**Kick-off: indoor stunt quadcopter**

Our toy buyers want a radio-controlled stunt quadcopter with four lit ring guards, for children from 8 up who fly in living rooms. We plan 200,000 a year. It sells through chain stores with our existing transmitter and USB charging lead.

What it must do:
- Fly for 6 minutes on a charge, at 3.7 V and about 15 W in hover. The charging lead ends in a keyed BT2.0 connector for a single lithium cell.
- Flip. That takes lift of at least 1.4 times its weight at 3.7 V.
- Hold its height unaided and obey the transmitter at 30 m.
- Show front from rear in a dim room.
- Switch on from above, with one finger.

Limits:
- No more than 170 x 170 mm in plan. The carton is 50 mm high inside.
- No more than 80 g ready to fly.
- Rooms up to 30 °C.

What it must survive:
- Walls, furniture and hands that meet a rotor from the side.
- Falls of 1.5 m onto a hard floor.
- A hand that leans on its top with 50 N while it stands on a table.
- A thumb that pushes down on a rotor with 30 N when a propeller is changed.

It must pass EN 71 and EN IEC 62115, including their rules for battery compartments. Our service desk must be able to change a motor without soldering.

The factory cost of the craft, without transmitter and lead, should stay under 9 US dollars. Assembly is by hand on our own line, so wrong fitting should be hard.

We run our own moulding and toolroom. Regular suppliers cover packaging, circuit assembly, springs, stampings, small motors, die castings, rubber, textiles, foam, battery packs, fasteners, painting and pad printing.

Please come back with a layout and a verdict on each point above.

**Design reasoning**

**Lift inside 170 mm**

Everything here hangs on mass. I aim for 60 g, typical for a toy of this size, but the parts I arrive at add up to about 72 g: 29 g of mouldings, 20 g of motors, 17 g of cell and 6 g of board, lights and screws. I therefore size the lift for 72 g.

The rotors stand on an 83 mm square, each with a 53 mm propeller in a ring 68 mm across. That makes 151 mm over the rings. Could I use the whole 170 mm? Scaling by 1.13 adds about 6 g to the two shells. Hover power goes with mass^1.5 over propeller radius, so it changes by (78.4/72)^1.5 / 1.13 = 1.01. There is no gain, only more plastic.

The cost aim settles the motors. Brushless ones need three-phase drivers, twenty-four switches where brushed motors need four. I take brushed coreless motors, 8.5 x 20 mm, with the propeller straight on the 1 mm shaft. Gearing would add a pinion, wheel, shaft and bearings at each rotor, and the torque doesn't call for it. I estimate hover at 18,400 rpm and 1.04 mN m, against 1.3 rated.

At full throttle on 3.7 V the balance closes at 22,500 rpm and 2.25 A: 1.70 V of back-EMF, 2.25 x 0.60 = 1.35 V in motor and leads, and 9 x 0.07 = 0.63 V in cell and plug. Torque is then (2.25 - 0.1) x 0.72 = 1.55 mN m, above the rating but below the 2.0 peak, so it is for bursts only. Lift goes with speed squared: (22,500/18,400)² = 1.5 times the weight, or 108 g. Windings 59 K warmer gain 0.13 ohm, which cuts this to 21,500 rpm and 1.37 times. The motor's two bronze bushes are the only rotor bearings. In flight the propeller pulls on the motor with up to 0.32 N, on a full cell and while the other rotors draw less.

Hover takes 4 x 2.03 W at the shafts, 4 x 1.6 W of motor loss, 1 W on the board and 0.6 W in the lights: 16.1 W. A 600 mAh cell with four-fifths of its charge used gives 1.78 Wh, or 6.6 minutes. Cell and plug lose another 4.35² x 0.07 = 1.3 W, which leaves 6.1. A 500 mAh cell would save 3 g and about 1 W, but its 1.48 Wh would last only 5.4 minutes. A cell that took the craft to 80 g would fly longer, but at much the same lift 108/80 = 1.35 is too little for flips.

Diagonal rotors turn alike, since otherwise yaw couldn't be steered apart from roll. That calls for two propellers of each hand. A raised dot under each blade of the anticlockwise ones matches a dot beside their rings.

**Rings that guard, glow and carry**

Separate hoops on four arms would need joints at each guard, and lamp leads run outside. I make the rings part of the body instead: two shells meet at a seam 31.5 mm above the floor and form hollow rings, joined by round waists and a central hull. Each ring holds a flexible strip of eight outward-facing lamps, blue in front and green behind. The blade tips clear the bore by 1.7 mm.

The shells are of translucent PP, which passes the light and bends without cracking. In ABS the mouldings would weigh about 5 g more. At this volume they are injection moulded, with 0.7 mm walls, drafted ribs and a parting at the seam. The lower frame needs one slide, for the slots that take the battery door.

Each motor sits in a pod under its ring, on three spokes. Six ribs grip the can, 0.09 mm tight on diameter, and a cap with three snap stirrups holds it down. A 50 N hand puts 12.5 N into each pod. If its spokes share that equally, each takes 4.2 N over 22 mm. With both ends fixed the moment is 46 N mm, and a thin spoke's outer end, 3.6 mm high and about 1.1 mm wide once its tapered flanks and round top are allowed for, sees 46 / (1.1 x 3.6² / 6) = 19 MPa, against a yield near 30 for PP.

**Stacking cell, board and button under 50 mm**

A cell above the board would put its door in the canopy, just where the hand leans and the finger presses. So the cell lies flat in a bay below, 10 mm off the floor, with the bay's roof as a barrier under the board. The canopy tops out at 46.3 mm.

The battery rules ask for a tool and a screw that can't get lost. The door hooks in with two tongues and closes with one M2 screw, which a clip on its neck keeps in the door. The screw runs in a brass insert, because it is undone at every charge. The door carries the cell in a tray, and foam above leaves room for swelling.

The power button is a round tongue cut free in the canopy by a keyhole slit. It bends about 0.6 mm and works a switch on the board, which saves a separate button and spring.

**Getting the leads out of a rotor**

The motor's leads leave at the bottom, turn up through a slit in the pod, and lie in a 1.0 mm groove under the inboard spoke. Nibs leave a 0.5 mm gap, so the 0.6 mm leads snap in and stay out of the wash. Soldered ends would be cheaper, but service rules them out. A small plug stays on the leads and passes a window in the pod and a slot in the deck.

Motor current is limited to 2.9 A for the 3 A plugs, and the total to 9 A for the battery connector. A rotor blocked for 0.3 s cuts all four. The 30 mm aerial runs back into the tail.

**From feet to door**

The insert, top foam and feet go into the frame first, then motors, caps and light strips. The tested board drops on two pegs and takes two screws. The motor and light plugs go in before the upper shell closes on twelve pegs and twelve screws from below. Propellers follow, and the loaded door comes last. A motor change means undoing those twelve screws, which is the price of hiding the plugs.

**Where it stands against the brief**

- Plan and height: met, 151 x 151 mm and 46.3 mm.
- Mass: met by estimate, 72 g against 80, though over my own aim.
- 6 minutes at about 15 W: not shown, and to be tested. The 600 mAh cell's 1.78 Wh at 17.4 W, with the loss in cell and plug, gives 6.1 minutes of plain hover, where a 500 mAh cell would miss with 5.4. That leaves no reserve for stunts or an aged cell, so hover power, 1.1 W over even at the 16.1 W without that loss, must come down. The door tilts 10° to bring the 9.6 mm thick cell in without scraping the screw's boss, which is to be tried by hand.
- Charging lead: the cell has a BT2.0 plug; that it mates with your lead, pole for pole, is to be checked.
- Lift: 108/72 = 1.5 by calculation with cool motors, to be tested. Warm ones give 1.37 at 3.7 V and miss the 1.4, so about 2 g must come off. It drops to about 1.3 at 3.5 V with warm motors.
- Height hold and 30 m: to be tested.
- Front from rear: two colours provided, brightness to be tested.
- Switching on from above: the button is there; its force and life are to be tested.
- Side contact: met for a gentle touch on flat walls, since the tips turn 7.5 mm inside the ring's outer face. Hard knocks are to be tested, as they may bend the ring across the 1.7 mm to the tips. For furniture edges and hands, not met yet: the rotors are open above and below. The blades sit low on their hubs, with their leading edges 0.6 mm under the ring's top at rest; 2 mm higher, the inner ones would stand about 1.4 mm above it. What is left of that at full throttle must be measured, as thrust takes up the shaft's 0.3 mm of end play and bends the blades upward; a finger test then decides whether the rings also need bars across, which would cost lift. The model that follows has no such bars, and this point holds up its release.
- Falls: to be tested.
- 50 N: to be tested. The spokes hold by calculation only if they share the load, and the canopy is thin; their true shares and its stress must be worked out first.
- 30 N: not met by calculation, and to be tested once mended. The motor's seat sees about 8 MPa, which PP takes, but the small step in the hub that stops the shaft sees 30/0.4 = 75 MPa and needs a stronger design. If the craft is held by a ring, its thin spokes see 19 x 30/12.5 = 46 MPa and must be thickened. The motor's own thrust limit is in doubt, and its maker must state it.
- 30 °C rooms: to be tested. I estimate the cans 59 K above the air, and warm PP ribs may lose some grip; their creep at 89 °C must be worked out.
- EN 71 and EN IEC 62115: to be tested; the door does need a tool and keeps its screw.
- Motor change without soldering: met.
- Hard to fit wrongly: partly met. Plugs are keyed, but the propellers rely on their dots and a spin check. Blue and green strips fit any ring, so they need a lamp check. The upper shell also closes back to front, until one peg is moved. With two-pole plugs throughout, motor hands would rely on lead colours, so the two anticlockwise motors have three-pole plugs and sockets, with the middle pole empty. Their plugs are 4.5 mm wide and don't enter the 3.3 mm of a two-pole socket. The other way round, a two-pole plug's contacts are 1.2 mm apart and can't bridge the live poles, which are 2.4 mm apart. Samples must show that it finds no hold in the wider socket either.
- 9 dollars: not costed, and to be priced before release. Brushed motors, PP and the moulded-in button serve it.

design.py (build123d, millimetres) builds the pieces and their assembly, and ends with product, the parts list, where each made piece names the folder of its shop programs. Its other words: bodies: what moves as one, the first standing still; joins: how the copies of a body hold; joints: a tree, each at 0 in the pose drawn; followers: pushed along until they touch; cables: drawn only; order: each copy with the way it comes from, and how far; show: about six seconds of the product at work; limbs: a latch, tab or flap that bends as part of its piece; yearly: how many are made in a year; spec: the ratings, loads, sizes and flows of such a product; turn: leaves its place by turning; drives: what moves each axis; balances: it walks, flies, swims or balances. Part 1 of 2:

FILE: design.py
"""Toy stunt quadcopter with four lit ring guards. The nose points to -Y, its left side to +X."""
import math
from functools import cache

from build123d import *


WALL = 0.7
DRAFT = 1.0
RIB = 0.7
RIB_DRAFT = 0.6
LEAD_IN = 0.3
ROOT_R = 0.3

# Deck: four rings joined by round waists, split at the seam
ROTOR_OFFSET = 41.5
RING_R = 34.0
WAIST_R = 8.3
EDGE_R = 4.0
SEAM_Z = 31.5
DECK_HALF = 4.5
TOP_Z = SEAM_Z + DECK_HALF
BOTTOM_Z = SEAM_Z - DECK_HALF
FLOOR_Z = BOTTOM_Z + WALL
BORE_R = 28.3
LIP_R = 28.1
THROAT_R, THROAT_Z = 27.7, 29.8

# Fuselage: y, half width, rise of the canopy above the seam, drop of the belly under it
HULL = [(-50.6, 1.1, 1.2, 1.2), (-48.2, 4.4, 4.3, 4.3), (-41, 8.5, 7.7, 6.0), (-30, 12.2, 11.2, 6.5),
        (-16, 15.6, 13.8, 6.5), (0, 17.7, 14.8, 6.5), (15, 17.3, 13.8, 6.5), (29, 15.0, 11.2, 6.4),
        (40, 11.5, 8.0, 5.6), (47, 7.0, 4.2, 3.6), (49.5, 2.2, 1.5, 1.5)]
HULL_FULLNESS, HULL_SECTIONS = 2.6, 30
HULL_WALL, BLEND_R = 0.75, 1.0
BUTTON_Y, BUTTON_R = -19.5, 5.0
BUTTON_ROOT_Y, BUTTON_ROOT_Z, BUTTON_ROOT_W = -26.0, 43.3, 4.6
DISH_D, DISH_DEPTH, DISH_Z, DISH_TILT = 6.2, 0.7, 44.8, 9  # the finger dish in the button
SLIT = 0.8
VENT_X, VENT_Y, VENT_L = 6.5, 38.0, 5.0
GILL_FRONT, GILL_BACK = [(6.3, 35.3), (9.7, 30.7), (12.2, 26.4)], [(13.8, 27.6), (11.4, 33.8), (6.7, 40.3)]
GILL_DEPTH = 0.3  # a sunk panel runs down from each vent
PUSHER_Y, PUSHER_D, PUSHER_GAP = -16.3, 2.0, 0.4  # post over the switch, clear of its key at rest
BUTTON_SWING = 3.25  # degrees through which the tongue bends to close the gap and work the key

# Pods and spokes, about each rotor axis; angles count from outboard
POD_R, POD_TOP_Z, POD_WAIST_Z = 5.6, 21.0, 19.6
POD_CHIN_R, POD_CHIN_Z = 5.4, 3.8
POD_SOLE_R, POD_SOLE_Z = 3.3, 1.3
POD_WALL = 0.8
POD_RIB_ANGLES = (30, 90, 150, 210, 270, 330)
SEAT_R = 3.5
MOTOR_GRIP = 0.09  # on the crush ribs
LUG_W, LUG_R, LUG_Z, LUG_LAND = 4.4, 6.3, 19.4, 0.5
# Spoke rows: radius, underside, the crease where the mould parts, top
SPOKE = [(5.0, 15.7, 19.2, 20.1), (9.7, 17.7, 20.8, 22.5), (14.4, 19.9, 21.9, 24.8), (19.0, 22.1, 23.6, 26.9),
         (23.7, 24.6, 26.3, 28.9), (28.4, 27.2, 29.8, 30.7)]
SPOKE_CROWN, SPOKE_DRAFT = 0.5, 3.0
SPOKE_ANGLES = (60, -60)
SPOKE_W, LEAD_SPOKE_W = 1.4, 2.9
GROOVE_W, GROOVE_ROOF, GROOVE_FROM, GROOVE_TO = 1.0, 1.0, 4.2, 29.5  # under the inboard spoke
NIB_RADII, NIB_R, NIB_OUT, NIB_DROP = (9, 17, 25), 0.7, 0.25, 1.9  # the leads snap past these into the groove
WINDOW_W = 1.8  # the pod's slit is this wide under the motor's seat, to pass the motor's plug on edge
PORT_X, PORT_Y, PORT_W, PORT_L = 21.0, 17.8, 2.0, 6.0  # that plug enters the deck by this slot beside the bay
DOUBLER_W, DOUBLER_R, DOUBLER_T = 7.0, 34.0, 0.5  # thickens the floor where the groove breaks the ring wall
CHEEK_Y, CHEEK_R, CHEEK_Z = 1.1, 32.0, 30.8  # a rib carries that spoke on inside the ring, beside the slot
DOT_D, DOT_H, DOT_X, DOT_Y, DOT_R = 1.5, 0.3, 24.5, 15.0, 6.5  # under each propeller B and beside its ring

# Motor cap, from its lower edge
CAP_R, CAP_SHOULDER_R, CAP_H, CAP_EDGE_R, CAP_HOLE_D = 5.9, 5.4, 9.5, 1.4, 3.0
CAP_WALL, CAP_TOP = 0.8, 0.8
CAP_SLOT_W, CAP_SLOT_FROM, CAP_SLOT_Z, CAP_SLOT_EDGE_R = 1.5, 3.2, 5.4, 0.3
STIRRUP_W, STIRRUP_LEG, STIRRUP_R, STIRRUP_TOP, STIRRUP_BAR = 7.0, 1.0, 7.1, 3.0, 1.1
STIRRUP_ARC, LEG_ARC = math.degrees(STIRRUP_W / STIRRUP_R) + 6, math.degrees(STIRRUP_LEG / CAP_R)
LEG_T, LEG_FREE = 0.8, 1.4  # the skirt is notched behind each leg, so that it bends over 3 mm
LATCH_PLAY = 0.2
STIRRUP_Z = LUG_Z - LATCH_PLAY - STIRRUP_BAR - POD_TOP_Z

# Propeller, from the lower end of its hub; blade rows: radius, leading edge, trailing edge, angle, thickness
# The blade keeps the 0.7 wall that PP needs to fill, and thins only over the last of its chord
PROP_Z = 31.2
HUB_R, HUB_H, HUB_UNDER, STEM_R = 3.0, 8.0, 0.8, 2.1
BLADE_Z, BLADE_CAMBER, BLADE_EDGE = 2.4, 0.06, 0.3  # low enough to keep the blades under the ring's top; camber as a share of the chord; the trailing edge's thickness
BLADE = [(1.5, 2.0, 2.0, 28, 1.0), (5, 2.7, 3.0, 27, 0.9), (9.5, 3.3, 3.9, 26, 0.85), (14, 3.4, 4.4, 24, 0.85),
         (19, 3.0, 4.2, 22, 0.8), (23, 2.3, 3.3, 20, 0.8), (25.5, 1.2, 2.0, 19, 0.8), (26.5, 0.2, 0.8, 19, 0.7)]
PROP_BORE, PROP_GRIP_D, PROP_VENT_D = 1.15, 0.95, 0.7  # three crush flats in the bore touch the grip circle

# Foot
FOOT_D, FOOT_STEM_D, FOOT_BARB_D, FOOT_BARB_RIM, FOOT_BARB_H = 5.0, 3.0, 4.4, 0.6, 2.0

# Coreless motor 8520, from its lower end
MOTOR_D, MOTOR_L, CAN_WALL = 8.5, 20.0, 0.35
MOTOR_Z = POD_TOP_Z + CAP_H - CAP_TOP - MOTOR_L
SHAFT_D, SHAFT_OUT = 1.0, 6.5
TUBE_D, TUBE_Z = 2.4, 4.6
BUSH_D, BUSH_L = 1.9, 1.6
MAGNET_D, MAGNET_L = 6.2, 11.0
COIL_D, COIL_WALL, COIL_Z, COIL_L = 7.5, 0.5, 3.4, 15.6
COMMUTATOR_D, END_CAP_H = 1.8, 1.5

# Battery bay and its door
BAY_W, BAY_L, BAY_Z = 39.0, 56.0, 10.0
BAY_CORNER_R, BAY_EDGE_R = 29.4, 2.5
FLUTE_YS, FLUTE_W, FLUTE_DEPTH, FLUTE_TOP_Z = (14.5, 19.3), 0.6, 0.2, 26.0
DOOR_T, DOOR_RIM_Z, DOOR_PLAY = 0.7, 12.7, 0.25
DOOR_SCREW_Y, DOOR_BOSS_D, DOOR_RECESS_D, DOOR_CLEAR_D, CUP_T = -23.6, 6.0, 4.4, 2.2, 1.0
DOOR_SCREW_D, DOOR_SCREW_L, DOOR_HEAD_D, DOOR_HEAD_H = 2.0, 6.0, 4.0, 1.6  # M2 with an ISO 7045 head
NECK_D, NECK_L, CLIP_D, CLIP_T, CLIP_GAP = 1.5, 2.6, 4.0, 0.4, 1.3  # a DIN 6799 clip on its neck keeps it in the door
INSERT_D, INSERT_L = 3.0, 4.0  # the insert's pilot and its hole; its knurls, 3.5 across, melt into the boss
INSERT_Z = DOOR_RIM_Z + CLIP_T
TONGUE_X, TONGUE_W, TONGUE_T, TONGUE_L = 8.5, 5.0, 1.0, 2.0  # they reach this far past the wall's inner face
NOTCH_X, NOTCH_W, NOTCH_L = 8.5, 8.0, 2.0  # for a fingernail

# Pouch cell 962540, 42 long with its protection board, in a tray on the door between two foam pads
CELL_W, CELL_L, CELL_H, CELL_PLAY = 25.0, 42.0, 9.6, 0.3
CELL_END_L, CELL_END_H, CELL_LEAD_XS = 6.0, 5.5, (2.0, 6.0)
CELL_FRONT_Y, CELL_Z = -19.4, BAY_Z + DOOR_T
TRAY_X, TRAY_BACK_Y, TRAY_TOP_Z = CELL_W / 2 + CELL_PLAY, BAY_L / 2 - 2 * WALL - DOOR_PLAY - 0.2, 16.8
END_PAD_H, END_PAD_T = 5.0, 5.0  # squeezed to 3.6; it takes cells of 41 to 43
TOP_PAD_W, TOP_PAD_L, TOP_PAD_T, TOP_PAD_Y = 16.0, 20.0, 8.0, -2.0  # squeezed to 6.7, with room for the cell to swell
FENCE_H, PAD_GRIP = 2.0, 0.4
CELL_PORT_X = TRAY_X + RIB + 0.15  # the battery socket snaps in between the tray and a hook on the door's rim
HOOK_L, HOOK_BARB, HOOK_WINDOW_W = 5.0, 0.4, 1.5

# Self-tapping screws 1.4 and their bosses
SCREW_D, SCREW_L, BOARD_SCREW_L, HEAD_D, HEAD_H = 1.4, 5.0, 4.0, 2.7, 1.15
PILOT_D, CLEAR_D, RECESS_D, BOSS_D, PAD_D = 1.1, 1.6, 3.0, 2.9, 4.6
SCREW_Z, BOSS_Z, COLLAR_Z, COLLAR_PLAY, END_PILOT_Z = 28.3, 29.3, 30.5, 0.15, 39.0
RING_SCREW_R, WAIST_SCREW_X, END_SCREW_Y = 30.5, 21.6, 38.0

# Pegs that hold the two halves of each ring in line between the screws
RING_PEG_R, RING_PEG_D, RING_PEG_TOP_Z, RING_SOCKET_D, RING_SOCKET_BOSS_D = 30.4, 1.5, 33.9, 1.7, 3.1

# LED strip on edge in each ring
STRIP_R, STRIP_T, STRIP_H, STRIP_Z, STRIP_ARC = 32.1, 0.25, 3.0, 29.9, 316
LAMPS, LAMP_PITCH, STRIP_PLAY = 8, 39, 0.25
STRIP_RIB_ANGLES, STRIP_GUIDE_ANGLES = (0, 100, -100), (51, -51, 148, -148)  # behind it; the first stand at the pegs
STRIP_OUTER_ANGLES, STRIP_SLACK = (32, -32, 76, -76, 120, -120, 153, -153), 0.1  # it springs out against these, between its lamps

# Flight board and its plugs
BOARD_W, BOARD_L, BOARD_T, BOARD_CORNER_R, BOARD_Z = 26.0, 38.0, 0.8, 2.0, 31.0
BOARD_TOP_Z = BOARD_Z + BOARD_T
POST_X, POST_Y, POST_D, PEG_D, PEG_TOP_Z = 10.0, 16.0, 3.2, 1.3, BOARD_TOP_Z + 0.7
BOARD_SCREWS = [(POST_X, POST_Y), (-POST_X, -POST_Y)]
BOARD_PEGS = [(-POST_X, POST_Y), (POST_X, -POST_Y)]
MOTOR_SOCKET, MOTOR_SOCKET_Y, MOTOR_PITCH = (4.2, 4.5, 1.4), 10.3, 1.2  # Molex Pico-EZmate 78171, plugged from above
MOTOR_PLUG, MOTOR_PLUG_Z = (3.3, 3.6, 1.3), 0.25
LIGHT_SOCKET, LIGHT_SOCKET_Y, LIGHT_PITCH = (4.0, 4.25, 2.9), 4.0, 1.0  # JST SH SM02B
CELL_SOCKET, CELL_PITCH, CELL_PLUG_OUT = (5.9, 8.0, 4.0), 2.0, 6.0  # BT2.0, two keyed poles, on a lead from the board
SUPPLY_Y = 15.5  # where that lead leaves the board, over a window in the bay's roof
SOCKET_X, SOCKET_WALL, PLUG_IN, PLUG_OUT, PLUG_GRIP = 12.3, 0.45, 3.0, 1.5, 0.04
SWITCH, SWITCH_H, KEY_D, KEY_TRAVEL = (4.2, 3.2, 1.8), 2.5, 2.0, 0.2  # C&K PTS810
BAROMETER_AT, FOAM_W, FOAM_H, FOAM_R = (5.8, -16.0), 5.0, 3.0, 0.5
AERIAL_AT = (-6.0, 17.0)
GATE_POST_Y, GATE_POST_D, GATE_TOP_Z = -23.0, 2.6, RING_PEG_TOP_Z  # the frame is gated on this post
LEAD_D, CELL_LEAD_D = 0.6, 1.1  # thin-walled FEP wire, 28 and 22 AWG

ROTORS = {"front left": (1, -1), "front right": (-1, -1), "rear right": (-1, 1), "rear left": (1, 1)}
DUCTS = [Location((x * ROTOR_OFFSET, y * ROTOR_OFFSET, 0), (0, 0, math.degrees(math.atan2(y, x))))
         for x, y in ROTORS.values()]
RING_SCREWS = [duct * Rot(0, 0, angle) * Pos(RING_SCREW_R, 0) for duct in DUCTS for angle in SPOKE_ANGLES]
WAIST_SCREWS = [Rot(0, 0, angle) * Pos(WAIST_SCREW_X, 0) for angle in (0, 180)]
END_SCREWS = [Pos(0, y) for y in (-END_SCREW_Y, END_SCREW_Y)]
SHELL_SCREWS = RING_SCREWS + WAIST_SCREWS + END_SCREWS
RING_PEGS = [duct * Rot(0, 0, angle) * Pos(RING_PEG_R, 0) for duct in DUCTS for angle in STRIP_RIB_ANGLES]

ON_BASE = (Align.CENTER, Align.CENTER, Align.MIN)
OUTWARD = (Align.MIN, Align.CENTER)


def tan(degrees):
    return math.tan(math.radians(degrees))


def level(z, facing=1):
    """A level sketch plane that faces up (1) or down (-1)."""
    return Plane((0, 0, z), x_dir=(1, 0, 0), z_dir=(0, 0, facing))


def turned(*profile, arc=360):
    """A body of revolution about Z from (radius, z) corners, centred on +X if it is less than a turn."""
    with BuildPart() as body:
        with BuildSketch(Plane.XZ.rotated((0, 0, -arc / 2 if arc < 360 else 15))):
            Polygon(*profile, align=None)
        revolve(axis=Axis.Z, revolution_arc=arc)
    return body.part


def rib(start, end, tip_z, root_z, thickness=RIB):
    """A drafted rib along X, thinnest at its tip."""
    grow = abs(root_z - tip_z) * tan(RIB_DRAFT)
    with BuildPart() as body:
        with BuildSketch(level(root_z, tip_z - root_z)):
            with Locations((start - grow, 0)):
                Rectangle(end - start + 2 * grow, thickness + 2 * grow, align=OUTWARD)
        extrude(amount=abs(tip_z - root_z), taper=RIB_DRAFT)
    return body.part


def post(diameter, tip_z, root_z):
    """A drafted round post, thinnest at its tip."""
    return turned((0, tip_z), (diameter / 2, tip_z),
                  (diameter / 2 + abs(root_z - tip_z) * tan(RIB_DRAFT), root_z), (0, root_z))


def peg(diameter, root_z, tip_z):
    """An upright drafted peg with a lead-in."""
    r = diameter / 2
    return turned((0, root_z), (r + (tip_z - 0.4 - root_z) * tan(RIB_DRAFT), root_z), (r, tip_z - 0.4), (r - LEAD_IN, tip_z), (0, tip_z))


def pilot(mouth_z, end_z, diameter=PILOT_D):
    """The drafted hole for a self-tapping screw or a peg, with its lead-in; it has its diameter 2 mm in."""
    way = math.copysign(1, end_z - mouth_z)
    mouth_r, end_r = (diameter / 2 + (2 - depth) * tan(RIB_DRAFT) for depth in (LEAD_IN, abs(end_z - mouth_z)))
    return turned((0, mouth_z), (mouth_r + 0.2, mouth_z), (mouth_r, mouth_z + way * LEAD_IN), (end_r, end_z), (0, end_z))


def fence(width, length, tip_z, root_z):
    """Four drafted ribs round a room that has this size at their root."""
    grow = abs(root_z - tip_z) * tan(RIB_DRAFT)
    with BuildPart() as body:
        with BuildSketch(level(root_z, tip_z - root_z)):
            RectangleRounded(width + 2 * RIB + 4 * grow, length + 2 * RIB + 4 * grow, RIB + ROOT_R)
        extrude(amount=abs(tip_z - root_z), taper=RIB_DRAFT)
        with BuildSketch(level(root_z, tip_z - root_z)):
            RectangleRounded(width, length, ROOT_R)
        extrude(amount=abs(tip_z - root_z), taper=-RIB_DRAFT, mode=Mode.SUBTRACT)
    return body.part


def in_ducts(*angles):
    return [duct * Rot(0, 0, angle) for duct in DUCTS for angle in angles]


# ---------------------------------------------------------------- skin

def deck(side, inset=0.0):
    """The deck above (1) or below (-1) the seam; with an inset, the room inside it."""
    ring, waist = RING_R - inset, WAIST_R + inset
    waist_centre = ROTOR_OFFSET - math.sqrt((RING_R + WAIST_R) ** 2 - ROTOR_OFFSET ** 2)
    meet = Vector(waist_centre, 0) + Vector(ROTOR_OFFSET - waist_centre, ROTOR_OFFSET).normalized() * waist
    corner = ROTOR_OFFSET + ring / math.sqrt(2)
    with BuildPart() as body:
        with BuildSketch(level(SEAM_Z, side)):
            with BuildLine():
                for angle in (0, 90, 180, 270):
                    corners = [(meet.X, -meet.Y), (waist_centre - waist, 0), meet, (corner, corner), (meet.Y, meet.X)]
                    points = [Vector(p).rotate(Axis.Z, angle) for p in corners]
                    ThreePointArc(points[:3])
                    ThreePointArc(points[2:])
            make_face()
        extrude(amount=DECK_HALF - inset)
        fillet(body.edges().group_by(Axis.Z)[-1 if side > 0 else 0], EDGE_R - inset)
    return body.part


def hull(side, inset=0.0):
    """The canopy (1) or the belly (-1); with an inset, the room inside it."""
    rows = [Vector(half, y, rise if side > 0 else drop) for y, half, rise, drop in HULL]
    fair = Edge.make_spline(rows, parameters=list(range(len(rows))))
    turns = [math.radians(angle) for angle in (0, 8, 22, 45, 68, 82)]
    with BuildPart() as body:
        for k in range(HULL_SECTIONS + 1):
            half, y, high = fair.position_at(k / HULL_SECTIONS, PositionMode.PARAMETER)
            along = math.cos(math.pi * k / HULL_SECTIONS)
            across = inset * math.sqrt(1 - 0.7 * along ** 8)
            flank = [((half - across) * math.cos(turn) ** (2 / HULL_FULLNESS),
                      side * (high - across) * math.sin(turn) ** (2 / HULL_FULLNESS)) for turn in turns]
            points = [*flank, (0, side * (high - across)), *[(-x, z) for x, z in reversed(flank)]]
            with BuildSketch(Plane((0, y + inset * along ** 5, SEAM_Z), x_dir=(1, 0, 0), z_dir=(0, -1, 0))):
                with BuildLine():
                    add(Edge.make_spline([Vector(point) for point in points], parameters=list(range(len(points)))))
                    Line(points[-1], points[0])
                make_face()
        loft()
    return body.part


def skin(side):
    """Deck and fuselage on one side of the seam, blended into each other."""
    rings, fuselage = deck(side), hull(side)
    with BuildPart() as body:
        add(rings)
        add(fuselage)
        creases = body.edges(Select.NEW).filter_by(lambda edge: abs(edge.center().Z - SEAM_Z) > 0.1)
        fillet(creases, BLEND_R)
    return body.part


def bay_plan(grow):
    """The outline of the battery bay at its mouth; its corners follow the ring bores."""
    with BuildSketch() as plan:
        Rectangle(BAY_W + 2 * grow, BAY_L + 2 * grow)
        with Locations(*DUCTS):
            Circle(BAY_CORNER_R - grow, mode=Mode.SUBTRACT)
        fillet(plan.vertices(), BAY_EDGE_R + grow)
    return plan.sketch


def bay_flute():
    """A shallow upright groove in the bay's side wall, which is on +X; it runs out at the mouth."""
    with BuildPart() as flute:
        for z, width in ((BAY_Z, FLUTE_W + 0.2), (FLUTE_TOP_Z, FLUTE_W - 0.2)):
            with BuildSketch(level(z)):
                with Locations((BAY_W / 2 + (z - BAY_Z) * tan(RIB_DRAFT) - FLUTE_DEPTH, 0)):
                    Rectangle(2 * FLUTE_DEPTH, width, align=OUTWARD)
        loft()
    return flute.part


def spoke(width):
    """A blade from the pod up to the ring, round on top and widest at its crease."""
    with BuildPart() as body:
        for radius, under, crease, top in SPOKE:
            shoulder = top - SPOKE_CROWN
            foot, neck = (width / 2 - abs(z - crease) * tan(SPOKE_DRAFT) for z in (under, shoulder))
            with BuildSketch(Plane.YZ.offset(radius)):
                with BuildLine():
                    Polyline((neck, shoulder), (width / 2, crease), (foot, under), (-foot, under), (-width / 2, crease), (-neck, shoulder))
                    ThreePointArc((-neck, shoulder), (0, top), (neck, shoulder))
                make_face()
        loft()
    return body.part


@cache
def pod_with_spokes():
    lug = turned((POD_R - 0.3, LUG_Z), (LUG_R, LUG_Z), (LUG_R, LUG_Z + LUG_LAND), (POD_R - 0.05, POD_TOP_Z),
                 (POD_R - 0.3, POD_TOP_Z), arc=math.degrees(LUG_W / LUG_R))
    pod = turned((0, POD_SOLE_Z), (POD_SOLE_R, POD_SOLE_Z), (POD_CHIN_R, POD_CHIN_Z), (POD_R, POD_WAIST_Z),
                 (POD_R - 0.1, POD_TOP_Z), (0, POD_TOP_Z))
    thin, thick = spoke(SPOKE_W), spoke(LEAD_SPOKE_W)
    with BuildPart() as body:
        add(pod)
        with PolarLocations(0, 3):
            add(lug)
        with Locations(*[Rot(0, 0, angle) for angle in SPOKE_ANGLES]):
            add(thin)
        add(thick, rotation=(0, 0, 180))
    return body.part


# ---------------------------------------------------------------- upper shell

@cache
def shell_slits():
    """The keyhole slit that frees the button, and the two vents in the tail."""
    with BuildPart() as slits:
        with BuildSketch(level(TOP_Z + 5)):
            with Locations((0, BUTTON_Y)):
                Circle(BUTTON_R + SLIT)
                Rectangle(BUTTON_ROOT_W + 2 * SLIT, BUTTON_Y - BUTTON_ROOT_Y, align=(Align.CENTER, Align.MAX))
                Circle(BUTTON_R, mode=Mode.SUBTRACT)
                Rectangle(BUTTON_ROOT_W, 2 * BUTTON_R, align=(Align.CENTER, Align.MAX), mode=Mode.SUBTRACT)
        with BuildSketch(level(TOP_Z + 1)):
            with GridLocations(2 * VENT_X, 0, 2, 1), Locations((0, VENT_Y)):
                SlotOverall(VENT_L, SLIT, rotation=90)
        extrude(amount=6)
    return slits.part


def dish(grow=0.0):
    """The ball that sinks the button's finger dish; grown by a wall, the swelling under it."""
    radius = (DISH_D ** 2 / 4 + DISH_DEPTH ** 2) / (2 * DISH_DEPTH)
    with BuildPart() as ball:
        with Locations(Pos(0, BUTTON_Y, DISH_Z) * Rot(DISH_TILT, 0, 0) * Pos(0, 0, radius - DISH_DEPTH)):
            Sphere(radius + grow, rotation=(90, 0, 0))
    return ball.part


def gills(depth, margin=0.0):
    """All that lies over the two sunk panels in the tail, down to this depth under the skin; with a margin, the wall behind them."""
    floor = hull(1, depth)
    with BuildPart() as panels:
        with BuildSketch(level(TOP_Z)):
            with BuildLine():
                ThreePointArc(GILL_FRONT)
                Line(GILL_FRONT[-1], GILL_BACK[0])
                ThreePointArc(GILL_BACK)
                Line(GILL_BACK[-1], GILL_FRONT[0])
            make_face()
            if margin:
                offset(amount=margin)
            mirror(about=Plane.YZ)
        extrude(amount=7)
        add(floor, mode=Mode.SUBTRACT)
    return panels.part


@cache
def shell_body():
    """The upper shell as one solid: deck, canopy, and the boss ends that reach under the seam."""
    top, slits, panels, ball = skin(1), shell_slits(), gills(GILL_DEPTH), dish()
    bore = turned((0, SEAM_Z), (LIP_R, SEAM_Z), (BORE_R, TOP_Z - LEAD_IN), (BORE_R + LEAD_IN, TOP_Z), (0, TOP_Z))
    boss_r = BOSS_D / 2  # its lead-in slides past the LED strip
    boss_end = turned((0, BOSS_Z), (boss_r - 0.25, BOSS_Z), (boss_r, BOSS_Z + 0.6), (boss_r + (SEAM_Z - BOSS_Z) * tan(RIB_DRAFT), SEAM_Z), (0, SEAM_Z))
    with BuildPart() as body:
        add(top)
        with Locations(*DUCTS):
            add(bore, mode=Mode.SUBTRACT)
        with Locations(*SHELL_SCREWS):
            add(boss_end)
        add(panels, mode=Mode.SUBTRACT)
        add(ball, mode=Mode.SUBTRACT)
        add(slits, mode=Mode.SUBTRACT)
    return body.part


@cache
def shell_hollow():
    """The room under the upper shell, less the lips, bosses, ribs and button post that stand in it."""
    room, cabin = deck(1, WALL), hull(1, HULL_WALL)
    swelling, backing = dish(HULL_WALL), gills(GILL_DEPTH + HULL_WALL, WALL)
    lip = turned((0, SEAM_Z), (LIP_R + WALL, SEAM_Z), (BORE_R + WALL, TOP_Z), (0, TOP_Z))
    boss, hole = post(BOSS_D, BOSS_Z, TOP_Z + 6), pilot(BOSS_Z, TOP_Z - WALL - 0.2)
    deep_hole = pilot(BOSS_Z, END_PILOT_Z)
    socket_boss, socket = post(RING_SOCKET_BOSS_D, SEAM_Z, TOP_Z), pilot(SEAM_Z, TOP_Z - WALL - 0.2, RING_SOCKET_D)
    socket_tie = rib(-2, 0, SEAM_Z, TOP_Z, BOSS_D - 0.3)
    tie = rib(0, 2.8, SEAM_Z, TOP_Z, BOSS_D - 0.3)
    hold_down = rib(LIP_R, RING_R, STRIP_Z + STRIP_H + STRIP_PLAY, TOP_Z)
    pusher = post(PUSHER_D, BOARD_TOP_Z + SWITCH_H + PUSHER_GAP, TOP_Z + 10)
    with BuildPart() as hollow:
        add(room)
        with Locations(*DUCTS):
            add(lip, mode=Mode.SUBTRACT)
        with Locations(*in_ducts(*STRIP_RIB_ANGLES)):
            add(hold_down, mode=Mode.SUBTRACT)
        add(cabin)
        add(swelling, mode=Mode.SUBTRACT)
        add(backing, mode=Mode.SUBTRACT)
        with Locations(*[screw * Rot(0, 0, 180) for screw in RING_SCREWS], *WAIST_SCREWS):
            add(tie, mode=Mode.SUBTRACT)
        with Locations(*SHELL_SCREWS):
            add(boss, mode=Mode.SUBTRACT)
        with Locations(*RING_SCREWS, *WAIST_SCREWS):
            add(hole)
        with Locations(*END_SCREWS):
            add(deep_hole)
        with Locations(*RING_PEGS):
            add(socket_tie, mode=Mode.SUBTRACT)
            add(socket_boss, mode=Mode.SUBTRACT)
            add(socket)
        with Locations((0, PUSHER_Y)):
            add(pusher, mode=Mode.SUBTRACT)
    return hollow.part


def make_upper_shell():
    body, hollow = shell_body(), shell_hollow()
    with BuildPart() as shell:
        add(body)
        add(hollow, mode=Mode.SUBTRACT)
    return shell.part


# ---------------------------------------------------------------- lower frame

def groove_roof(radius):
    """The height of the lead groove's roof, which runs straight from row to row under the spoke's top."""
    inner, outer = next((a, b) for a, b in zip(SPOKE, SPOKE[1:]) if radius <= b[0] or b == SPOKE[-1])
    return inner[-1] + (outer[-1] - inner[-1]) * (radius - inner[0]) / (outer[0] - inner[0]) - GROOVE_ROOF


def lead_groove():
    """The way of a motor's leads, open downward: out of the pod's window, up its slit, along the spoke, through the ring wall."""
    window = rib(-POD_R - 1, -GROOVE_FROM + 0.4, MOTOR_Z - 0.5, 0, WINDOW_W)
    with BuildPart() as way:
        for radius in (GROOVE_FROM, *[row[0] for row in SPOKE[1:-1]], GROOVE_TO):
            z = groove_roof(radius)
            wide = GROOVE_W / 2 + z * tan(RIB_DRAFT)
            with BuildSketch(Plane.YZ.offset(-radius)):
                Polygon((-wide, 0), (wide, 0), (GROOVE_W / 2, z), (-GROOVE_W / 2, z), align=None)
        loft(ruled=True)
        add(window)
        with Locations(*[(-radius, 0, groove_roof(radius) - NIB_DROP) for radius in NIB_RADII]):
            with GridLocations(0, GROOVE_W + 2 * (NIB_R - NIB_OUT), 1, 2):
                Sphere(NIB_R, mode=Mode.SUBTRACT)
    return way.part


def battery_room():
    """The room in the bay, less the fence for the foam pad and the boss for the door."""
    mouth = bay_plan(-WALL)
    pad_fence = fence(TOP_PAD_W - PAD_GRIP, TOP_PAD_L - PAD_GRIP, BOTTOM_Z - FENCE_H, BOTTOM_Z)
    seat_r, seat_z, core_r = INSERT_D / 2, INSERT_Z + INSERT_L, DOOR_CLEAR_D / 2
    boss, tie = post(DOOR_BOSS_D, INSERT_Z, BOTTOM_Z), rib(0, DOOR_BOSS_D, INSERT_Z, BOTTOM_Z, DOOR_CLEAR_D)
    hole = turned((0, INSERT_Z), (seat_r + 0.2, INSERT_Z), (seat_r, INSERT_Z + LEAD_IN), (seat_r, seat_z),
                  (core_r + 0.2, seat_z), (core_r + 0.1, BOTTOM_Z - 1), (0, BOTTOM_Z - 1))
    with BuildPart() as room:
        with BuildSketch(level(BAY_Z)):
            add(mouth)
        extrude(amount=BOTTOM_Z - BAY_Z, taper=RIB_DRAFT)
        fillet(room.edges().group_by(Axis.Z)[-1], ROOT_R)
        with Locations((0, TOP_PAD_Y)):
            add(pad_fence, mode=Mode.SUBTRACT)
        with Locations((0, DOOR_SCREW_Y)):
            add(boss, mode=Mode.SUBTRACT)
            add(tie, rotation=(0, 0, -90), mode=Mode.SUBTRACT)
            add(hole)
    return room.part


@cache
def tongue_slots():
    """Two slots in the bay's rear wall for the door's tongues."""
    with BuildPart() as slots:
        with Locations(*[(x, BAY_L / 2, DOOR_RIM_Z - TONGUE_T / 2) for x in (-TONGUE_X, TONGUE_X)]):
            Box(TONGUE_W + 0.6, 3, TONGUE_T + 0.4)
    return slots.part


@cache
def frame_openings():
    """What opens from the underside into the hollow: lead grooves, the motor plugs' slots, screw recesses, the battery lead's window."""
    groove = lead_groove()
    recess = turned((0, BOTTOM_Z - 3), (RECESS_D / 2 + 0.05, BOTTOM_Z - 3), (RECESS_D / 2, SCREW_Z),
                    (CLEAR_D / 2, SCREW_Z), (CLEAR_D / 2, BOSS_Z), (0, BOSS_Z))
    with BuildPart() as openings:
        with Locations(*DUCTS):
            add(groove)
        with Locations(*SHELL_SCREWS):
            add(recess)
        with BuildSketch(level(BOTTOM_Z)):
            with Locations((0, SUPPLY_Y)):
                RectangleRounded(CELL_SOCKET[0] + 1.5, CELL_SOCKET[2] + 1.5, 0.8)
        extrude(amount=WALL)
        with BuildSketch(level(BOTTOM_Z)):
            with GridLocations(2 * PORT_X, 2 * PORT_Y, 2, 2):
                SlotOverall(PORT_L, PORT_W, rotation=90)
        extrude(amount=WALL + DOUBLER_T)
    return openings.part


@cache
def frame_body():
    """The lower frame as it is seen from outside and from below."""
    under, pod = skin(-1), pod_with_spokes()
    bay_h = SCREW_Z - BAY_Z
    bay_top = bay_plan(bay_h * tan(RIB_DRAFT))
    bore = turned((0, BOTTOM_Z), (BORE_R, BOTTOM_Z), (THROAT_R, THROAT_Z), (THROAT_R + 0.05, SEAM_Z), (0, SEAM_Z))
    pad = post(PAD_D - 0.4, BOTTOM_Z + 0.7, BOSS_Z)
    board_peg, ring_peg = peg(PEG_D, BOARD_Z, PEG_TOP_Z), peg(RING_PEG_D, FLOOR_Z, RING_PEG_TOP_Z)
    gate_post, dot = post(GATE_POST_D, GATE_TOP_Z, BOTTOM_Z), post(DOT_D, BOTTOM_Z - DOT_H, BOTTOM_Z)
    room, openings, slots, flute = battery_room(), frame_openings(), tongue_slots(), bay_flute()
    with BuildPart() as body:
        add(under)
        with Locations(*[screw * Pos(0.2, 0) for screw in RING_SCREWS]):
            add(pad)
        with Locations(*DUCTS):
            add(bore, mode=Mode.SUBTRACT)
            add(pod)
        with BuildSketch(level(SCREW_Z, -1)):
            add(bay_top)
        extrude(amount=bay_h, taper=RIB_DRAFT)
        with Locations(*[Pos(0, y) * Rot(0, 0, angle) for y in FLUTE_YS for angle in (0, 180)]):
            add(flute, mode=Mode.SUBTRACT)
        with Locations(*BOARD_PEGS):
            add(board_peg)
        with Locations(*RING_PEGS):
            add(ring_peg)
        with Locations((0, GATE_POST_Y)):
            add(gate_post)
        with Locations((DOT_X, DOT_Y), (-DOT_X, -DOT_Y)):
            add(dot)
        add(room, mode=Mode.SUBTRACT)
        add(openings, mode=Mode.SUBTRACT)
        add(slots, mode=Mode.SUBTRACT)
    return body.part


def pod_hollow():
    """The room in a pod: six ribs grip the 8.5 mm can and form its seat; the foot's hole is in the floor."""
    floor = POD_SOLE_Z + POD_WALL
    grip = (MOTOR_D - MOTOR_GRIP) / 2
    chin_r, chin_z, mouth_r = POD_CHIN_R - POD_WALL, POD_CHIN_Z + 0.3, POD_R - POD_WALL
    sump = turned((0, POD_SOLE_Z), (FOOT_STEM_D / 2 + 0.2, POD_SOLE_Z), (FOOT_STEM_D / 2, POD_SOLE_Z + LEAD_IN),
                  (FOOT_STEM_D / 2, floor), (POD_SOLE_R - 0.4, floor), (chin_r, chin_z), (0, chin_z))
    way = turned((0, floor), (POD_SOLE_R - 0.6, floor), (SEAT_R - 0.1, chin_z), (SEAT_R, MOTOR_Z), (grip, MOTOR_Z),
                 (grip, POD_TOP_Z - 1.2), (grip + 0.4, POD_TOP_Z), (0, POD_TOP_Z))
    one_rib = rib(POD_SOLE_R - 0.8, POD_R, POD_TOP_Z, floor)
    with BuildPart() as hollow:
        for radius, z in ((chin_r, chin_z), ((chin_r + mouth_r) / 2, (chin_z + POD_TOP_Z) / 2), (mouth_r, POD_TOP_Z)):
            with BuildSketch(level(z).rotated((0, 0, POD_RIB_ANGLES[0]))):
                Circle(radius)
        loft()
        add(sump)
        with Locations(*[Rot(0, 0, angle) for angle in POD_RIB_ANGLES]):
            add(one_rib, mode=Mode.SUBTRACT)
        add(way)
    return hollow.part


def strip_rib():
    """An L-shaped rib: the LED strip stands on its step and lies against its upright."""
    upright, step = rib(THROAT_R, STRIP_R, SEAM_Z - 0.3, BOTTOM_Z - 3), rib(THROAT_R, RING_R, STRIP_Z, BOTTOM_Z - 3, RIB + 0.2)
    with BuildPart() as body:
        add(upright)
        add(step)
    return body.part


def outer_strip_rib():
    """A rib before the LED strip's face, with a lead-in."""
    blank = rib(STRIP_R + STRIP_T + STRIP_SLACK, RING_R + 0.5, SEAM_Z - 0.1, BOTTOM_Z - 3)
    with BuildPart() as body:
        add(blank)
        chamfer(body.edges().group_by(Axis.Z)[-1].sort_by(Axis.X)[0], 0.5)
    return body.part


@cache
def frame_hollow():
    """All that is open upward in the lower frame, less the walls, bosses, ribs and posts that stand in it."""
    room, belly, pod, seat = deck(-1, WALL), hull(-1, HULL_WALL), pod_hollow(), strip_rib()
    outer_rib = outer_strip_rib()
    wall = turned((0, BOTTOM_Z), (BORE_R + WALL, BOTTOM_Z), (THROAT_R + WALL + 0.07, THROAT_Z), (THROAT_R + WALL + 0.05, SEAM_Z), (0, SEAM_Z))
    screw_seat = rib(-2.5, 3.5, BOSS_Z, BOTTOM_Z, PAD_D)
    socket_r = BOSS_D / 2 + COLLAR_PLAY
    collar = turned((0, BOTTOM_Z - 3), (PAD_D / 2 + 0.2, BOTTOM_Z - 3), (PAD_D / 2 + 0.1, COLLAR_Z),
                    (socket_r + 0.2, COLLAR_Z), (socket_r + 0.02, COLLAR_Z - 0.4), (socket_r, BOSS_Z), (0, BOSS_Z))
    end_stop = rib(THROAT_R, STRIP_R + 1, STRIP_Z + 0.9, BOTTOM_Z - 3)
    doubler = rib(THROAT_R, DOUBLER_R, FLOOR_Z + DOUBLER_T, BOTTOM_Z, DOUBLER_W)
    cheek = rib(THROAT_R, CHEEK_R, CHEEK_Z, BOTTOM_Z, (LEAD_SPOKE_W - GROOVE_W) / 2)
    stop_angle = STRIP_ARC / 2 + math.degrees((RIB / 2 + STRIP_PLAY) / STRIP_R)
    board_post, hole = post(POST_D, BOARD_Z, BOTTOM_Z), pilot(BOARD_Z, BOTTOM_Z)
    gate_post = post(GATE_POST_D, GATE_TOP_Z, BOTTOM_Z)
    board_peg, ring_peg = peg(PEG_D, BOARD_Z, PEG_TOP_Z), peg(RING_PEG_D, BOTTOM_Z, RING_PEG_TOP_Z)
    with BuildPart() as hollow:
        add(belly)
        with Locations((0, 0, BAY_Z)):
            Box(BAY_W, BAY_L + 0.6, FLOOR_Z - BAY_Z, align=ON_BASE, mode=Mode.SUBTRACT)
        add(room)
        with Locations(*DUCTS):
            add(wall, mode=Mode.SUBTRACT)
        with Locations(*in_ducts(*STRIP_RIB_ANGLES, *STRIP_GUIDE_ANGLES)):
            add(seat, mode=Mode.SUBTRACT)
        with Locations(*in_ducts(*STRIP_OUTER_ANGLES)):
            add(outer_rib, mode=Mode.SUBTRACT)
        with Locations(*RING_PEGS):
            add(ring_peg, mode=Mode.SUBTRACT)
        with Locations(*in_ducts(180)):
            add(doubler, mode=Mode.SUBTRACT)
        with Locations(*[place * Pos(0, -x * y * CHEEK_Y) for place, (x, y) in zip(in_ducts(180), ROTORS.values())]):
            add(cheek, mode=Mode.SUBTRACT)
        with Locations(*in_ducts(stop_angle, -stop_angle)):
            add(end_stop, mode=Mode.SUBTRACT)
        with Locations(*RING_SCREWS, *WAIST_SCREWS):
            add(screw_seat, mode=Mode.SUBTRACT)
        with Locations(*END_SCREWS):
            add(collar, mode=Mode.SUBTRACT)
        with Locations(*BOARD_SCREWS, *BOARD_PEGS):
            add(board_post, mode=Mode.SUBTRACT)
        with Locations(*BOARD_SCREWS):
            add(hole)
        with Locations(*BOARD_PEGS):
            add(board_peg, mode=Mode.SUBTRACT)
        with Locations((0, GATE_POST_Y)):
            add(gate_post, mode=Mode.SUBTRACT)
        with Locations(*DUCTS):
            add(pod)
    return hollow.part


def make_lower_frame():
    body, hollow = frame_body(), frame_hollow()
    with BuildPart() as frame:
        add(body)
        add(hollow, mode=Mode.SUBTRACT)
    return frame.part


# ---------------------------------------------------------------- small mouldings

def socket_hook():
    """On the door's rim, with its barb over the battery socket."""
    face, back, catch = CELL_PORT_X + CELL_SOCKET[2], BAY_W / 2 - WALL - DOOR_PLAY - 0.1, DOOR_T + CELL_SOCKET[0] + 0.1
    with BuildPart() as hook:
        with BuildSketch(Plane.XZ.offset(CELL_SOCKET[1] / 2)):
            Polygon((face + 0.07, DOOR_T), (back, DOOR_T), (back - 0.1, catch + 1.3), (face + 0.05, catch + 1.3),
                    (face - HOOK_BARB, catch + 0.4), (face - HOOK_BARB, catch), (face, catch), align=None)
        extrude(amount=HOOK_L / 2, both=True)
    return hook.part


def hook_window():
    """The way through the door for the steel that forms the hook's barb."""
    face, catch = CELL_PORT_X + CELL_SOCKET[2], DOOR_T + CELL_SOCKET[0] + 0.1
    with BuildPart() as window:
        with BuildSketch(Plane.XZ.offset(CELL_SOCKET[1] / 2)):
            Polygon((face - HOOK_WINDOW_W, 0), (face + 0.08, 0), (face + 0.07, DOOR_T), (face, catch), (face - HOOK_WINDOW_W + 0.4, catch), align=None)
        extrude(amount=HOOK_L / 2, both=True)
    return window.part


def make_battery_door():
    """A rimmed plate in the bay's mouth. The cell's tray stiffens it from the screw cup at the front to the two tongues at the rear."""
    outer, inner = bay_plan(-WALL - DOOR_PLAY), bay_plan(-2 * WALL - DOOR_PLAY - 0.1)
    height, tray_h, edge_y = DOOR_RIM_Z - BAY_Z, TRAY_TOP_Z - BAY_Z, BAY_L / 2 - WALL - DOOR_PLAY
    tray = fence(2 * TRAY_X, TRAY_BACK_Y - CELL_FRONT_Y, tray_h, DOOR_T)
    hook, window = socket_hook(), hook_window()
    with BuildPart() as door:
        add(outer.faces()[0])
        extrude(amount=height, taper=DRAFT)
        with BuildSketch(level(height)):
            add(inner)
            with Locations((0, CELL_FRONT_Y - 0.3)):
                Rectangle(DOOR_RECESS_D + 2 * WALL, BAY_L / 2, align=(Align.CENTER, Align.MAX), mode=Mode.SUBTRACT)
        extrude(amount=DOOR_T - height, mode=Mode.SUBTRACT)
        fillet(door.edges().filter_by_position(Axis.Z, DOOR_T - 0.01, DOOR_T + 0.01), ROOT_R)
        with Locations((0, (CELL_FRONT_Y + TRAY_BACK_Y) / 2)):
            add(tray)
        add(window, mode=Mode.SUBTRACT)
        add(hook)
        with BuildSketch(level(height - TONGUE_T)):
            with GridLocations(2 * TONGUE_X, 0, 2, 1), Locations((0, edge_y - WALL / 2)):
                RectangleRounded(TONGUE_W, WALL / 2 + DOOR_PLAY + TONGUE_L, LEAD_IN, align=(Align.CENTER, Align.MIN))
        extrude(amount=TONGUE_T)
        chamfer(door.edges().group_by(Axis.Y)[-1].filter_by(Axis.X), 0.2)
        with BuildSketch():
            with Locations((NOTCH_X, -edge_y)):
                RectangleRounded(NOTCH_W, 2 * NOTCH_L, 1)
        extrude(amount=height, mode=Mode.SUBTRACT)
        with Locations((0, DOOR_SCREW_Y)):
            Cylinder(DOOR_RECESS_D / 2, height - CUP_T, align=ON_BASE, mode=Mode.SUBTRACT)
            Cylinder(DOOR_CLEAR_D / 2, height, align=ON_BASE, mode=Mode.SUBTRACT)
    return door.part


def cap_room():
    """The room in a motor cap: a lead-in cone, the pilot for the can and the shaft's hole."""
    under, pilot_r = CAP_H - CAP_TOP, MOTOR_D / 2 + 0.05
    return turned((0, 0), (CAP_R - CAP_WALL, 0), (CAP_SHOULDER_R - CAP_WALL + 0.1, under - 2), (pilot_r, under - 0.9),
                  (pilot_r, under), (CAP_HOLE_D / 2, under), (CAP_HOLE_D / 2, CAP_H), (0, CAP_H))


def cap_slots():
    with BuildPart() as slots:
        with BuildSketch(level(CAP_H + 1, -1)):
            with PolarLocations(CAP_SLOT_FROM + 2, 3, start_angle=SPOKE_ANGLES[0]):
                RectangleRounded(4, CAP_SLOT_W + 0.1, 0.5)
        extrude(amount=CAP_H + 1 - CAP_SLOT_Z, taper=DRAFT)
    return slots.part


def stirrup():
    """Two legs and a bar that hangs under a lug of the pod."""
    bottom, bar_top, inside = STIRRUP_Z, STIRRUP_Z + STIRRUP_BAR, CAP_R + 0.05
    bar = turned((inside + LEAD_IN, bottom), (STIRRUP_R, bottom), (STIRRUP_R, bar_top), (inside, bar_top),
                 (inside, bottom + 0.5), arc=STIRRUP_ARC)
    leg = turned((inside, bar_top), (STIRRUP_R, bar_top), (STIRRUP_R - 0.1, STIRRUP_TOP - 1.2), (CAP_R - 0.4, STIRRUP_TOP + 0.2),
                 (CAP_R - 0.4, 0), (inside, 0), arc=LEG_ARC)
    with BuildPart() as body:
        add(bar)
        for side in (1, -1):
            add(leg, rotation=(0, 0, side * (STIRRUP_ARC - LEG_ARC) / 2))
    return body.part


def leg_reliefs():
    """The notches behind the six legs."""
    back = STIRRUP_R - LEG_T
    notch = turned((MOTOR_D / 2, STIRRUP_Z), (back + 0.03, STIRRUP_Z), (back - 0.05, LEG_FREE - ROOT_R), (back - 0.05 - ROOT_R, LEG_FREE),
                   (MOTOR_D / 2, LEG_FREE), arc=LEG_ARC + 2)
    with BuildPart() as reliefs:
        for side in (1, -1):
            with PolarLocations(0, 3, start_angle=side * (STIRRUP_ARC - LEG_ARC) / 2):
                add(notch)
    return reliefs.part


def make_motor_cap():
    room, slots, loop, reliefs = cap_room(), cap_slots(), stirrup(), leg_reliefs()
    with BuildPart() as cap:
        Cone(CAP_R, CAP_SHOULDER_R, CAP_H, align=ON_BASE, rotation=(0, 0, 15))
        fillet(cap.edges().sort_by(Axis.Z)[-1], CAP_EDGE_R)
        add(slots, mode=Mode.SUBTRACT)
        fillet(cap.edges(Select.NEW), CAP_SLOT_EDGE_R)
        with PolarLocations(0, 3):
            add(loop)
        add(room, mode=Mode.SUBTRACT)
        add(reliefs, mode=Mode.SUBTRACT)
    return cap.part

def camber_line(row, share):
    """(y, z) of a blade's middle line, at this share of the chord behind the leading edge."""
    _, leading, trailing, angle, _ = row
    y = share * (leading + trailing) - leading
    return Vector(y, BLADE_Z - y * tan(angle) + 4 * BLADE_CAMBER * (leading + trailing) * share * (1 - share))


def blade():
    """One blade of a clockwise propeller, along +X; its round leading edge, toward -Y, is the high one."""
    fullness = [(0.03, 0.6), (0.1, 0.92), (0.3, 1), (0.65, 1), (0.86, 0.88), (1, 0)]  # share of chord, of thickness
    with BuildPart() as body:
        for row in BLADE:
            radius, thickness = row[0], row[-1]
            back, face = ([camber_line(row, share) + Vector(0, side * (thickness * full + BLADE_EDGE * share * (1 - full)) / 2)
                           for share, full in fullness] for side in (1, -1))
            points = [*reversed(face), camber_line(row, 0), *back]
            with BuildSketch(Plane.YZ.offset(radius)):
                with BuildLine():
                    add(Edge.make_spline(points, parameters=list(range(len(points)))))
                    Line(points[-1], points[0])
                make_face()
        loft()
    return body.part


def make_propeller_a():
    """Turns clockwise, seen from above. It is pressed on a 1 mm shaft until the step in its bore stops it above the cap."""
    one_blade, depth = blade(), MOTOR_Z + MOTOR_L + SHAFT_OUT - PROP_Z
    with BuildPart() as propeller:
        with BuildSketch(Plane.YZ):
            with BuildLine():
                Polyline((0, HUB_H), (0, 0), (STEM_R - 0.1, 0), (STEM_R, HUB_UNDER), (HUB_R - 0.05, HUB_UNDER),
                         (HUB_R, HUB_H - HUB_R))
                RadiusArc((HUB_R, HUB_H - HUB_R), (0, HUB_H), -HUB_R)
            make_face()
        revolve(axis=Axis.Z)
        with PolarLocations(0, 2):
            add(one_blade)
        with BuildSketch():
            Circle(PROP_BORE / 2)
            RegularPolygon(PROP_GRIP_D / 2, 3, major_radius=False, mode=Mode.INTERSECT)
        extrude(amount=depth, mode=Mode.SUBTRACT)
        Cylinder(PROP_VENT_D / 2, HUB_H, align=ON_BASE, mode=Mode.SUBTRACT)
        Cone(PROP_GRIP_D / 2 + LEAD_IN, PROP_VENT_D / 2, 2 * LEAD_IN, align=ON_BASE, mode=Mode.SUBTRACT)
    return propeller.part


def make_propeller_b():
    """Turns anticlockwise; a dot under each blade tells it from A, and matches the dot under its ring."""
    clockwise, dot = make_propeller_a(), post(DOT_D, BLADE_Z - 2 * DOT_H, BLADE_Z + DOT_H)
    with BuildPart() as propeller:
        add(clockwise)
        mirror(about=Plane.XZ, mode=Mode.REPLACE)
        with PolarLocations(DOT_R, 2):
            add(dot)
    return propeller.part


def make_foot():
    neck = POD_SOLE_Z + POD_WALL
    with BuildPart() as foot:
        Cylinder(FOOT_D / 2, POD_SOLE_Z, align=ON_BASE)
        fillet(foot.edges().sort_by(Axis.Z)[0], 0.3)
        Cylinder(FOOT_STEM_D / 2, neck, align=ON_BASE)
        with Locations((0, 0, neck)):
            Cylinder(FOOT_BARB_D / 2, FOOT_BARB_RIM, align=ON_BASE)
        with Locations((0, 0, neck + FOOT_BARB_RIM)):
            Cone(FOOT_BARB_D / 2, FOOT_STEM_D / 2 - LEAD_IN, FOOT_BARB_H - FOOT_BARB_RIM, align=ON_BASE)
    return foot.part


def make_flight_board():
    with BuildPart() as board:
        with BuildSketch():
            RectangleRounded(BOARD_W, BOARD_L, BOARD_CORNER_R)
            with Locations(*BOARD_SCREWS, *BOARD_PEGS):
                Circle(CLEAR_D / 2, mode=Mode.SUBTRACT)
        extrude(amount=BOARD_T)
    return board.part


def foam_pad(width, length, thickness):
    with BuildPart() as foam:
        with BuildSketch():
            RectangleRounded(width, length, FOAM_R)
        extrude(amount=thickness)
    return foam.part


def make_barometer_foam():
    """Open-cell foam that keeps light and propeller wash off the barometer."""
    return foam_pad(FOAM_W, FOAM_W, FOAM_H)


def make_top_pad():
    """Soft foam in the fence on the bay's roof: it keeps the cell down in its tray and lifts the undone door."""
    return foam_pad(TOP_PAD_W, TOP_PAD_L, TOP_PAD_T)


def make_end_pad():
    """Soft foam across the tray's rear end: it keeps the cell in the tray while the door is off."""
    return foam_pad(2 * TRAY_X + PAD_GRIP, END_PAD_H, END_PAD_T)


# ---------------------------------------------------------------- bought parts

def make_motor_can():
    """The steel can with the central tube that carries the magnet and both bushes."""
    r, inner = MOTOR_D / 2, MOTOR_D / 2 - CAN_WALL
    return turned((inner, 0), (r, 0), (r, MOTOR_L - 0.2), (r - 0.2, MOTOR_L), (BUSH_D / 2, MOTOR_L), (BUSH_D / 2, TUBE_Z),
                  (TUBE_D / 2, TUBE_Z), (TUBE_D / 2, MOTOR_L - CAN_WALL), (inner, MOTOR_L - CAN_WALL))


def sleeve(outside, bore, length):
    with BuildPart() as body:
        Cylinder(outside / 2, length, align=ON_BASE)
        Hole(bore / 2)
    return body.part


def make_motor_magnet():
    return sleeve(MAGNET_D, TUBE_D, MAGNET_L)


def make_motor_bush():
    return sleeve(BUSH_D, SHAFT_D + 0.03, BUSH_L)


def make_motor_brush_cap():
    with BuildPart() as cap:
        Cylinder(MOTOR_D / 2 - CAN_WALL, END_CAP_H, align=ON_BASE)
        with Locations((0, 0, END_CAP_H)):
            Hole(COMMUTATOR_D / 2 + 0.3, END_CAP_H / 2)
            with GridLocations(COMMUTATOR_D + 0.25, 0, 2, 1):
                Box(0.2, 3.6, 1.2, align=ON_BASE)
    return cap.part


def make_motor_shaft():
    r, end = SHAFT_D / 2, MOTOR_L + SHAFT_OUT
    return turned((0, END_CAP_H / 2), (r, END_CAP_H / 2), (r, end - 0.2), (r - 0.2, end), (0, end))


def make_motor_winding():
    """The cup winding on its commutator."""
    r, top = COIL_D / 2, COIL_Z + COIL_L
    return turned((SHAFT_D / 2, END_CAP_H), (COMMUTATOR_D / 2, END_CAP_H), (COMMUTATOR_D / 2, COIL_Z), (r, COIL_Z), (r, top),
                  (r - COIL_WALL, top), (r - COIL_WALL, TUBE_Z - 0.3), (SHAFT_D / 2, TUBE_Z - 0.3))


def make_led_strip():
    """A flexible strip as it stands in a ring, with 0603 lamps and their resistors facing outward."""
    face = STRIP_R + STRIP_T
    band = turned((STRIP_R, 0), (face, 0), (face, STRIP_H), (STRIP_R, STRIP_H), arc=STRIP_ARC)
    first = -LAMP_PITCH * (LAMPS - 1) / 2
    with BuildPart() as strip:
        add(band)
        with Locations((0, 0, STRIP_H / 2)):
            with PolarLocations(face + 0.25, LAMPS, first, LAMP_PITCH * LAMPS):
                Box(0.6, 1.6, 0.8)
            with PolarLocations(face + 0.15, LAMPS, first + 5, LAMP_PITCH * LAMPS):
                Box(0.4, 1.0, 0.5)
    return strip.part


def make_cell():
    """A pouch cell; its protection board is taped into the thinner rear end."""
    with BuildPart() as cell:
        Box(CELL_W, CELL_L, CELL_H, align=ON_BASE)
        with Locations((0, CELL_L / 2, CELL_END_H)):
            Box(CELL_W, 2 * CELL_END_L, CELL_H, align=ON_BASE, mode=Mode.SUBTRACT)
        fillet(cell.edges().filter_by(Axis.Y).filter_by(lambda edge: edge.length > CELL_L / 2), 1.5)
    return cell.part


def plug_section(size, grip=0.0):
    """A two-pole plug's section, with the rib that keys it; the plug is wider than its socket by the grip."""
    width, _, height = size
    with BuildSketch() as section:
        with Locations((0, height / 2 - 0.15)):
            Rectangle(width - 2 * SOCKET_WALL + grip, height - 2 * SOCKET_WALL - 0.3)
        with Locations((0, height / 2)):
            Rectangle(1, height - 2 * SOCKET_WALL + 0.2)
    return section.sketch


def make_socket(size):
    """A socket with its mouth at the origin, facing +X."""
    section = plug_section(size)
    with BuildPart() as body:
        Box(size[1], size[0], size[2], align=(Align.MAX, Align.CENTER, Align.MIN))
        with BuildSketch(Plane.YZ):
            add(section)
        extrude(amount=-PLUG_IN, mode=Mode.SUBTRACT)
    return body.part


def make_plug(size, stands_out=PLUG_OUT):
    section = plug_section(size, PLUG_GRIP)
    with BuildPart() as body:
        with Locations((0, 0, size[2] / 2)):
            Box(stands_out, size[0], size[2] - 0.4, align=(Align.MIN, Align.CENTER, Align.CENTER))
        with BuildSketch(Plane.YZ):
            add(section)
        extrude(amount=-PLUG_IN)
    return body.part


def motor_plug_plan(poles, grip=0.0):
    """The motor plug from above; a cut corner keys it."""
    with BuildSketch() as plan:
        with Locations((-SOCKET_WALL, 0)):
            Rectangle(MOTOR_PLUG[1], MOTOR_PLUG[0] + (poles - 2) * MOTOR_PITCH + grip, align=(Align.MAX, Align.CENTER))
        chamfer(plan.vertices().group_by(Axis.X)[0].sort_by(Axis.Y)[0], 0.6)
    return plan.sketch


def make_motor_socket(poles=2):
    """A low tray, open upward, with a gap for the leads at the origin, facing +X."""
    plan = motor_plug_plan(poles)
    with BuildPart() as body:
        Box(MOTOR_SOCKET[1], MOTOR_SOCKET[0] + (poles - 2) * MOTOR_PITCH, MOTOR_SOCKET[2], align=(Align.MAX, Align.CENTER, Align.MIN))
        with BuildSketch(level(MOTOR_PLUG_Z)):
            add(plan)
            Rectangle(2 * MOTOR_PITCH, poles * MOTOR_PITCH)
        extrude(amount=MOTOR_SOCKET[2], mode=Mode.SUBTRACT)
    return body.part


def make_motor_plug(poles=2):
    plan = motor_plug_plan(poles, PLUG_GRIP)
    with BuildPart() as body:
        with BuildSketch(level(MOTOR_PLUG_Z)):
            add(plan)
        extrude(amount=MOTOR_PLUG[2])
    return body.part


def make_power_switch():
    with BuildPart() as switch:
        Box(*SWITCH, align=ON_BASE)
        with Locations((0, 0, SWITCH[2])):
            Hole(KEY_D / 2 + 0.03, 1 + KEY_TRAVEL)
    return switch.part


def make_switch_key():
    with BuildPart() as key:
        with Locations((0, 0, SWITCH[2] - 1)):
            Cylinder(KEY_D / 2, SWITCH_H - SWITCH[2] + 1, align=ON_BASE)
    return key.part


def pan_head_screw(d, length, head_d, head_h, tip_d, point_l):
    body = turned((0, -length), (tip_d / 2, -length), (d / 2, point_l - length), (d / 2, 0), (head_d / 2, 0),
                  (head_d / 2, head_h / 2), (head_d / 3, head_h), (0, head_h))
    with BuildPart() as screw:
        add(body)
        with Locations((0, 0, head_h)):
            Box(d, d / 4, d, mode=Mode.SUBTRACT)
            Box(d / 4, d, d, mode=Mode.SUBTRACT)
    return screw.part


def make_screw(length):
    return pan_head_screw(SCREW_D, length, HEAD_D, HEAD_H, tip_d=0.3, point_l=1.1)


def make_door_screw():
    """A captive screw: under its head the thread is relieved to a plain neck."""
    plain = pan_head_screw(DOOR_SCREW_D, DOOR_SCREW_L, DOOR_HEAD_D, DOOR_HEAD_H, tip_d=NECK_D, point_l=0.25)
    relief = turned((NECK_D / 2, 0), (DOOR_SCREW_D, 0), (DOOR_SCREW_D, -NECK_L), (NECK_D / 2, -NECK_L))
    with BuildPart() as screw:
        add(plain)
        add(relief, mode=Mode.SUBTRACT)
    return screw.part


def make_door_clip():
    with BuildPart() as clip:
        with BuildSketch():
            Circle(CLIP_D / 2)
            Circle(NECK_D / 2, mode=Mode.SUBTRACT)
            Rectangle(CLIP_D, CLIP_GAP, align=OUTWARD, mode=Mode.SUBTRACT)
        extrude(amount=CLIP_T)
    return clip.part


def make_door_insert():
    with BuildPart() as insert:
        Cylinder(INSERT_D / 2, INSERT_L, align=(Align.CENTER, Align.CENTER, Align.MAX))
        Hole(DOOR_SCREW_D / 2)
    return insert.part


# ---------------------------------------------------------------- assembly

FLIP = Rot(180, 0, 0)
MOTORS = [duct * Pos(0, 0, MOTOR_Z) for duct in DUCTS]
MOTOR_PORTS = [Location((x * SOCKET_X, y * MOTOR_SOCKET_Y, BOARD_TOP_Z), (0, 0, 90 - 90 * x)) for x, y in ROTORS.values()]
LIGHT_PORTS = [Location((x * SOCKET_X, y * LIGHT_SOCKET_Y, BOARD_TOP_Z), (0, 0, 90 - 90 * x)) for x, y in ROTORS.values()]
CELL_PORT = Location(Plane((CELL_PORT_X, 0, CELL_Z + CELL_SOCKET[0] / 2), x_dir=(0, 1, 0), z_dir=(1, 0, 0)))
CW_MOTORS, CCW_MOTORS = MOTORS[0::2], MOTORS[1::2]
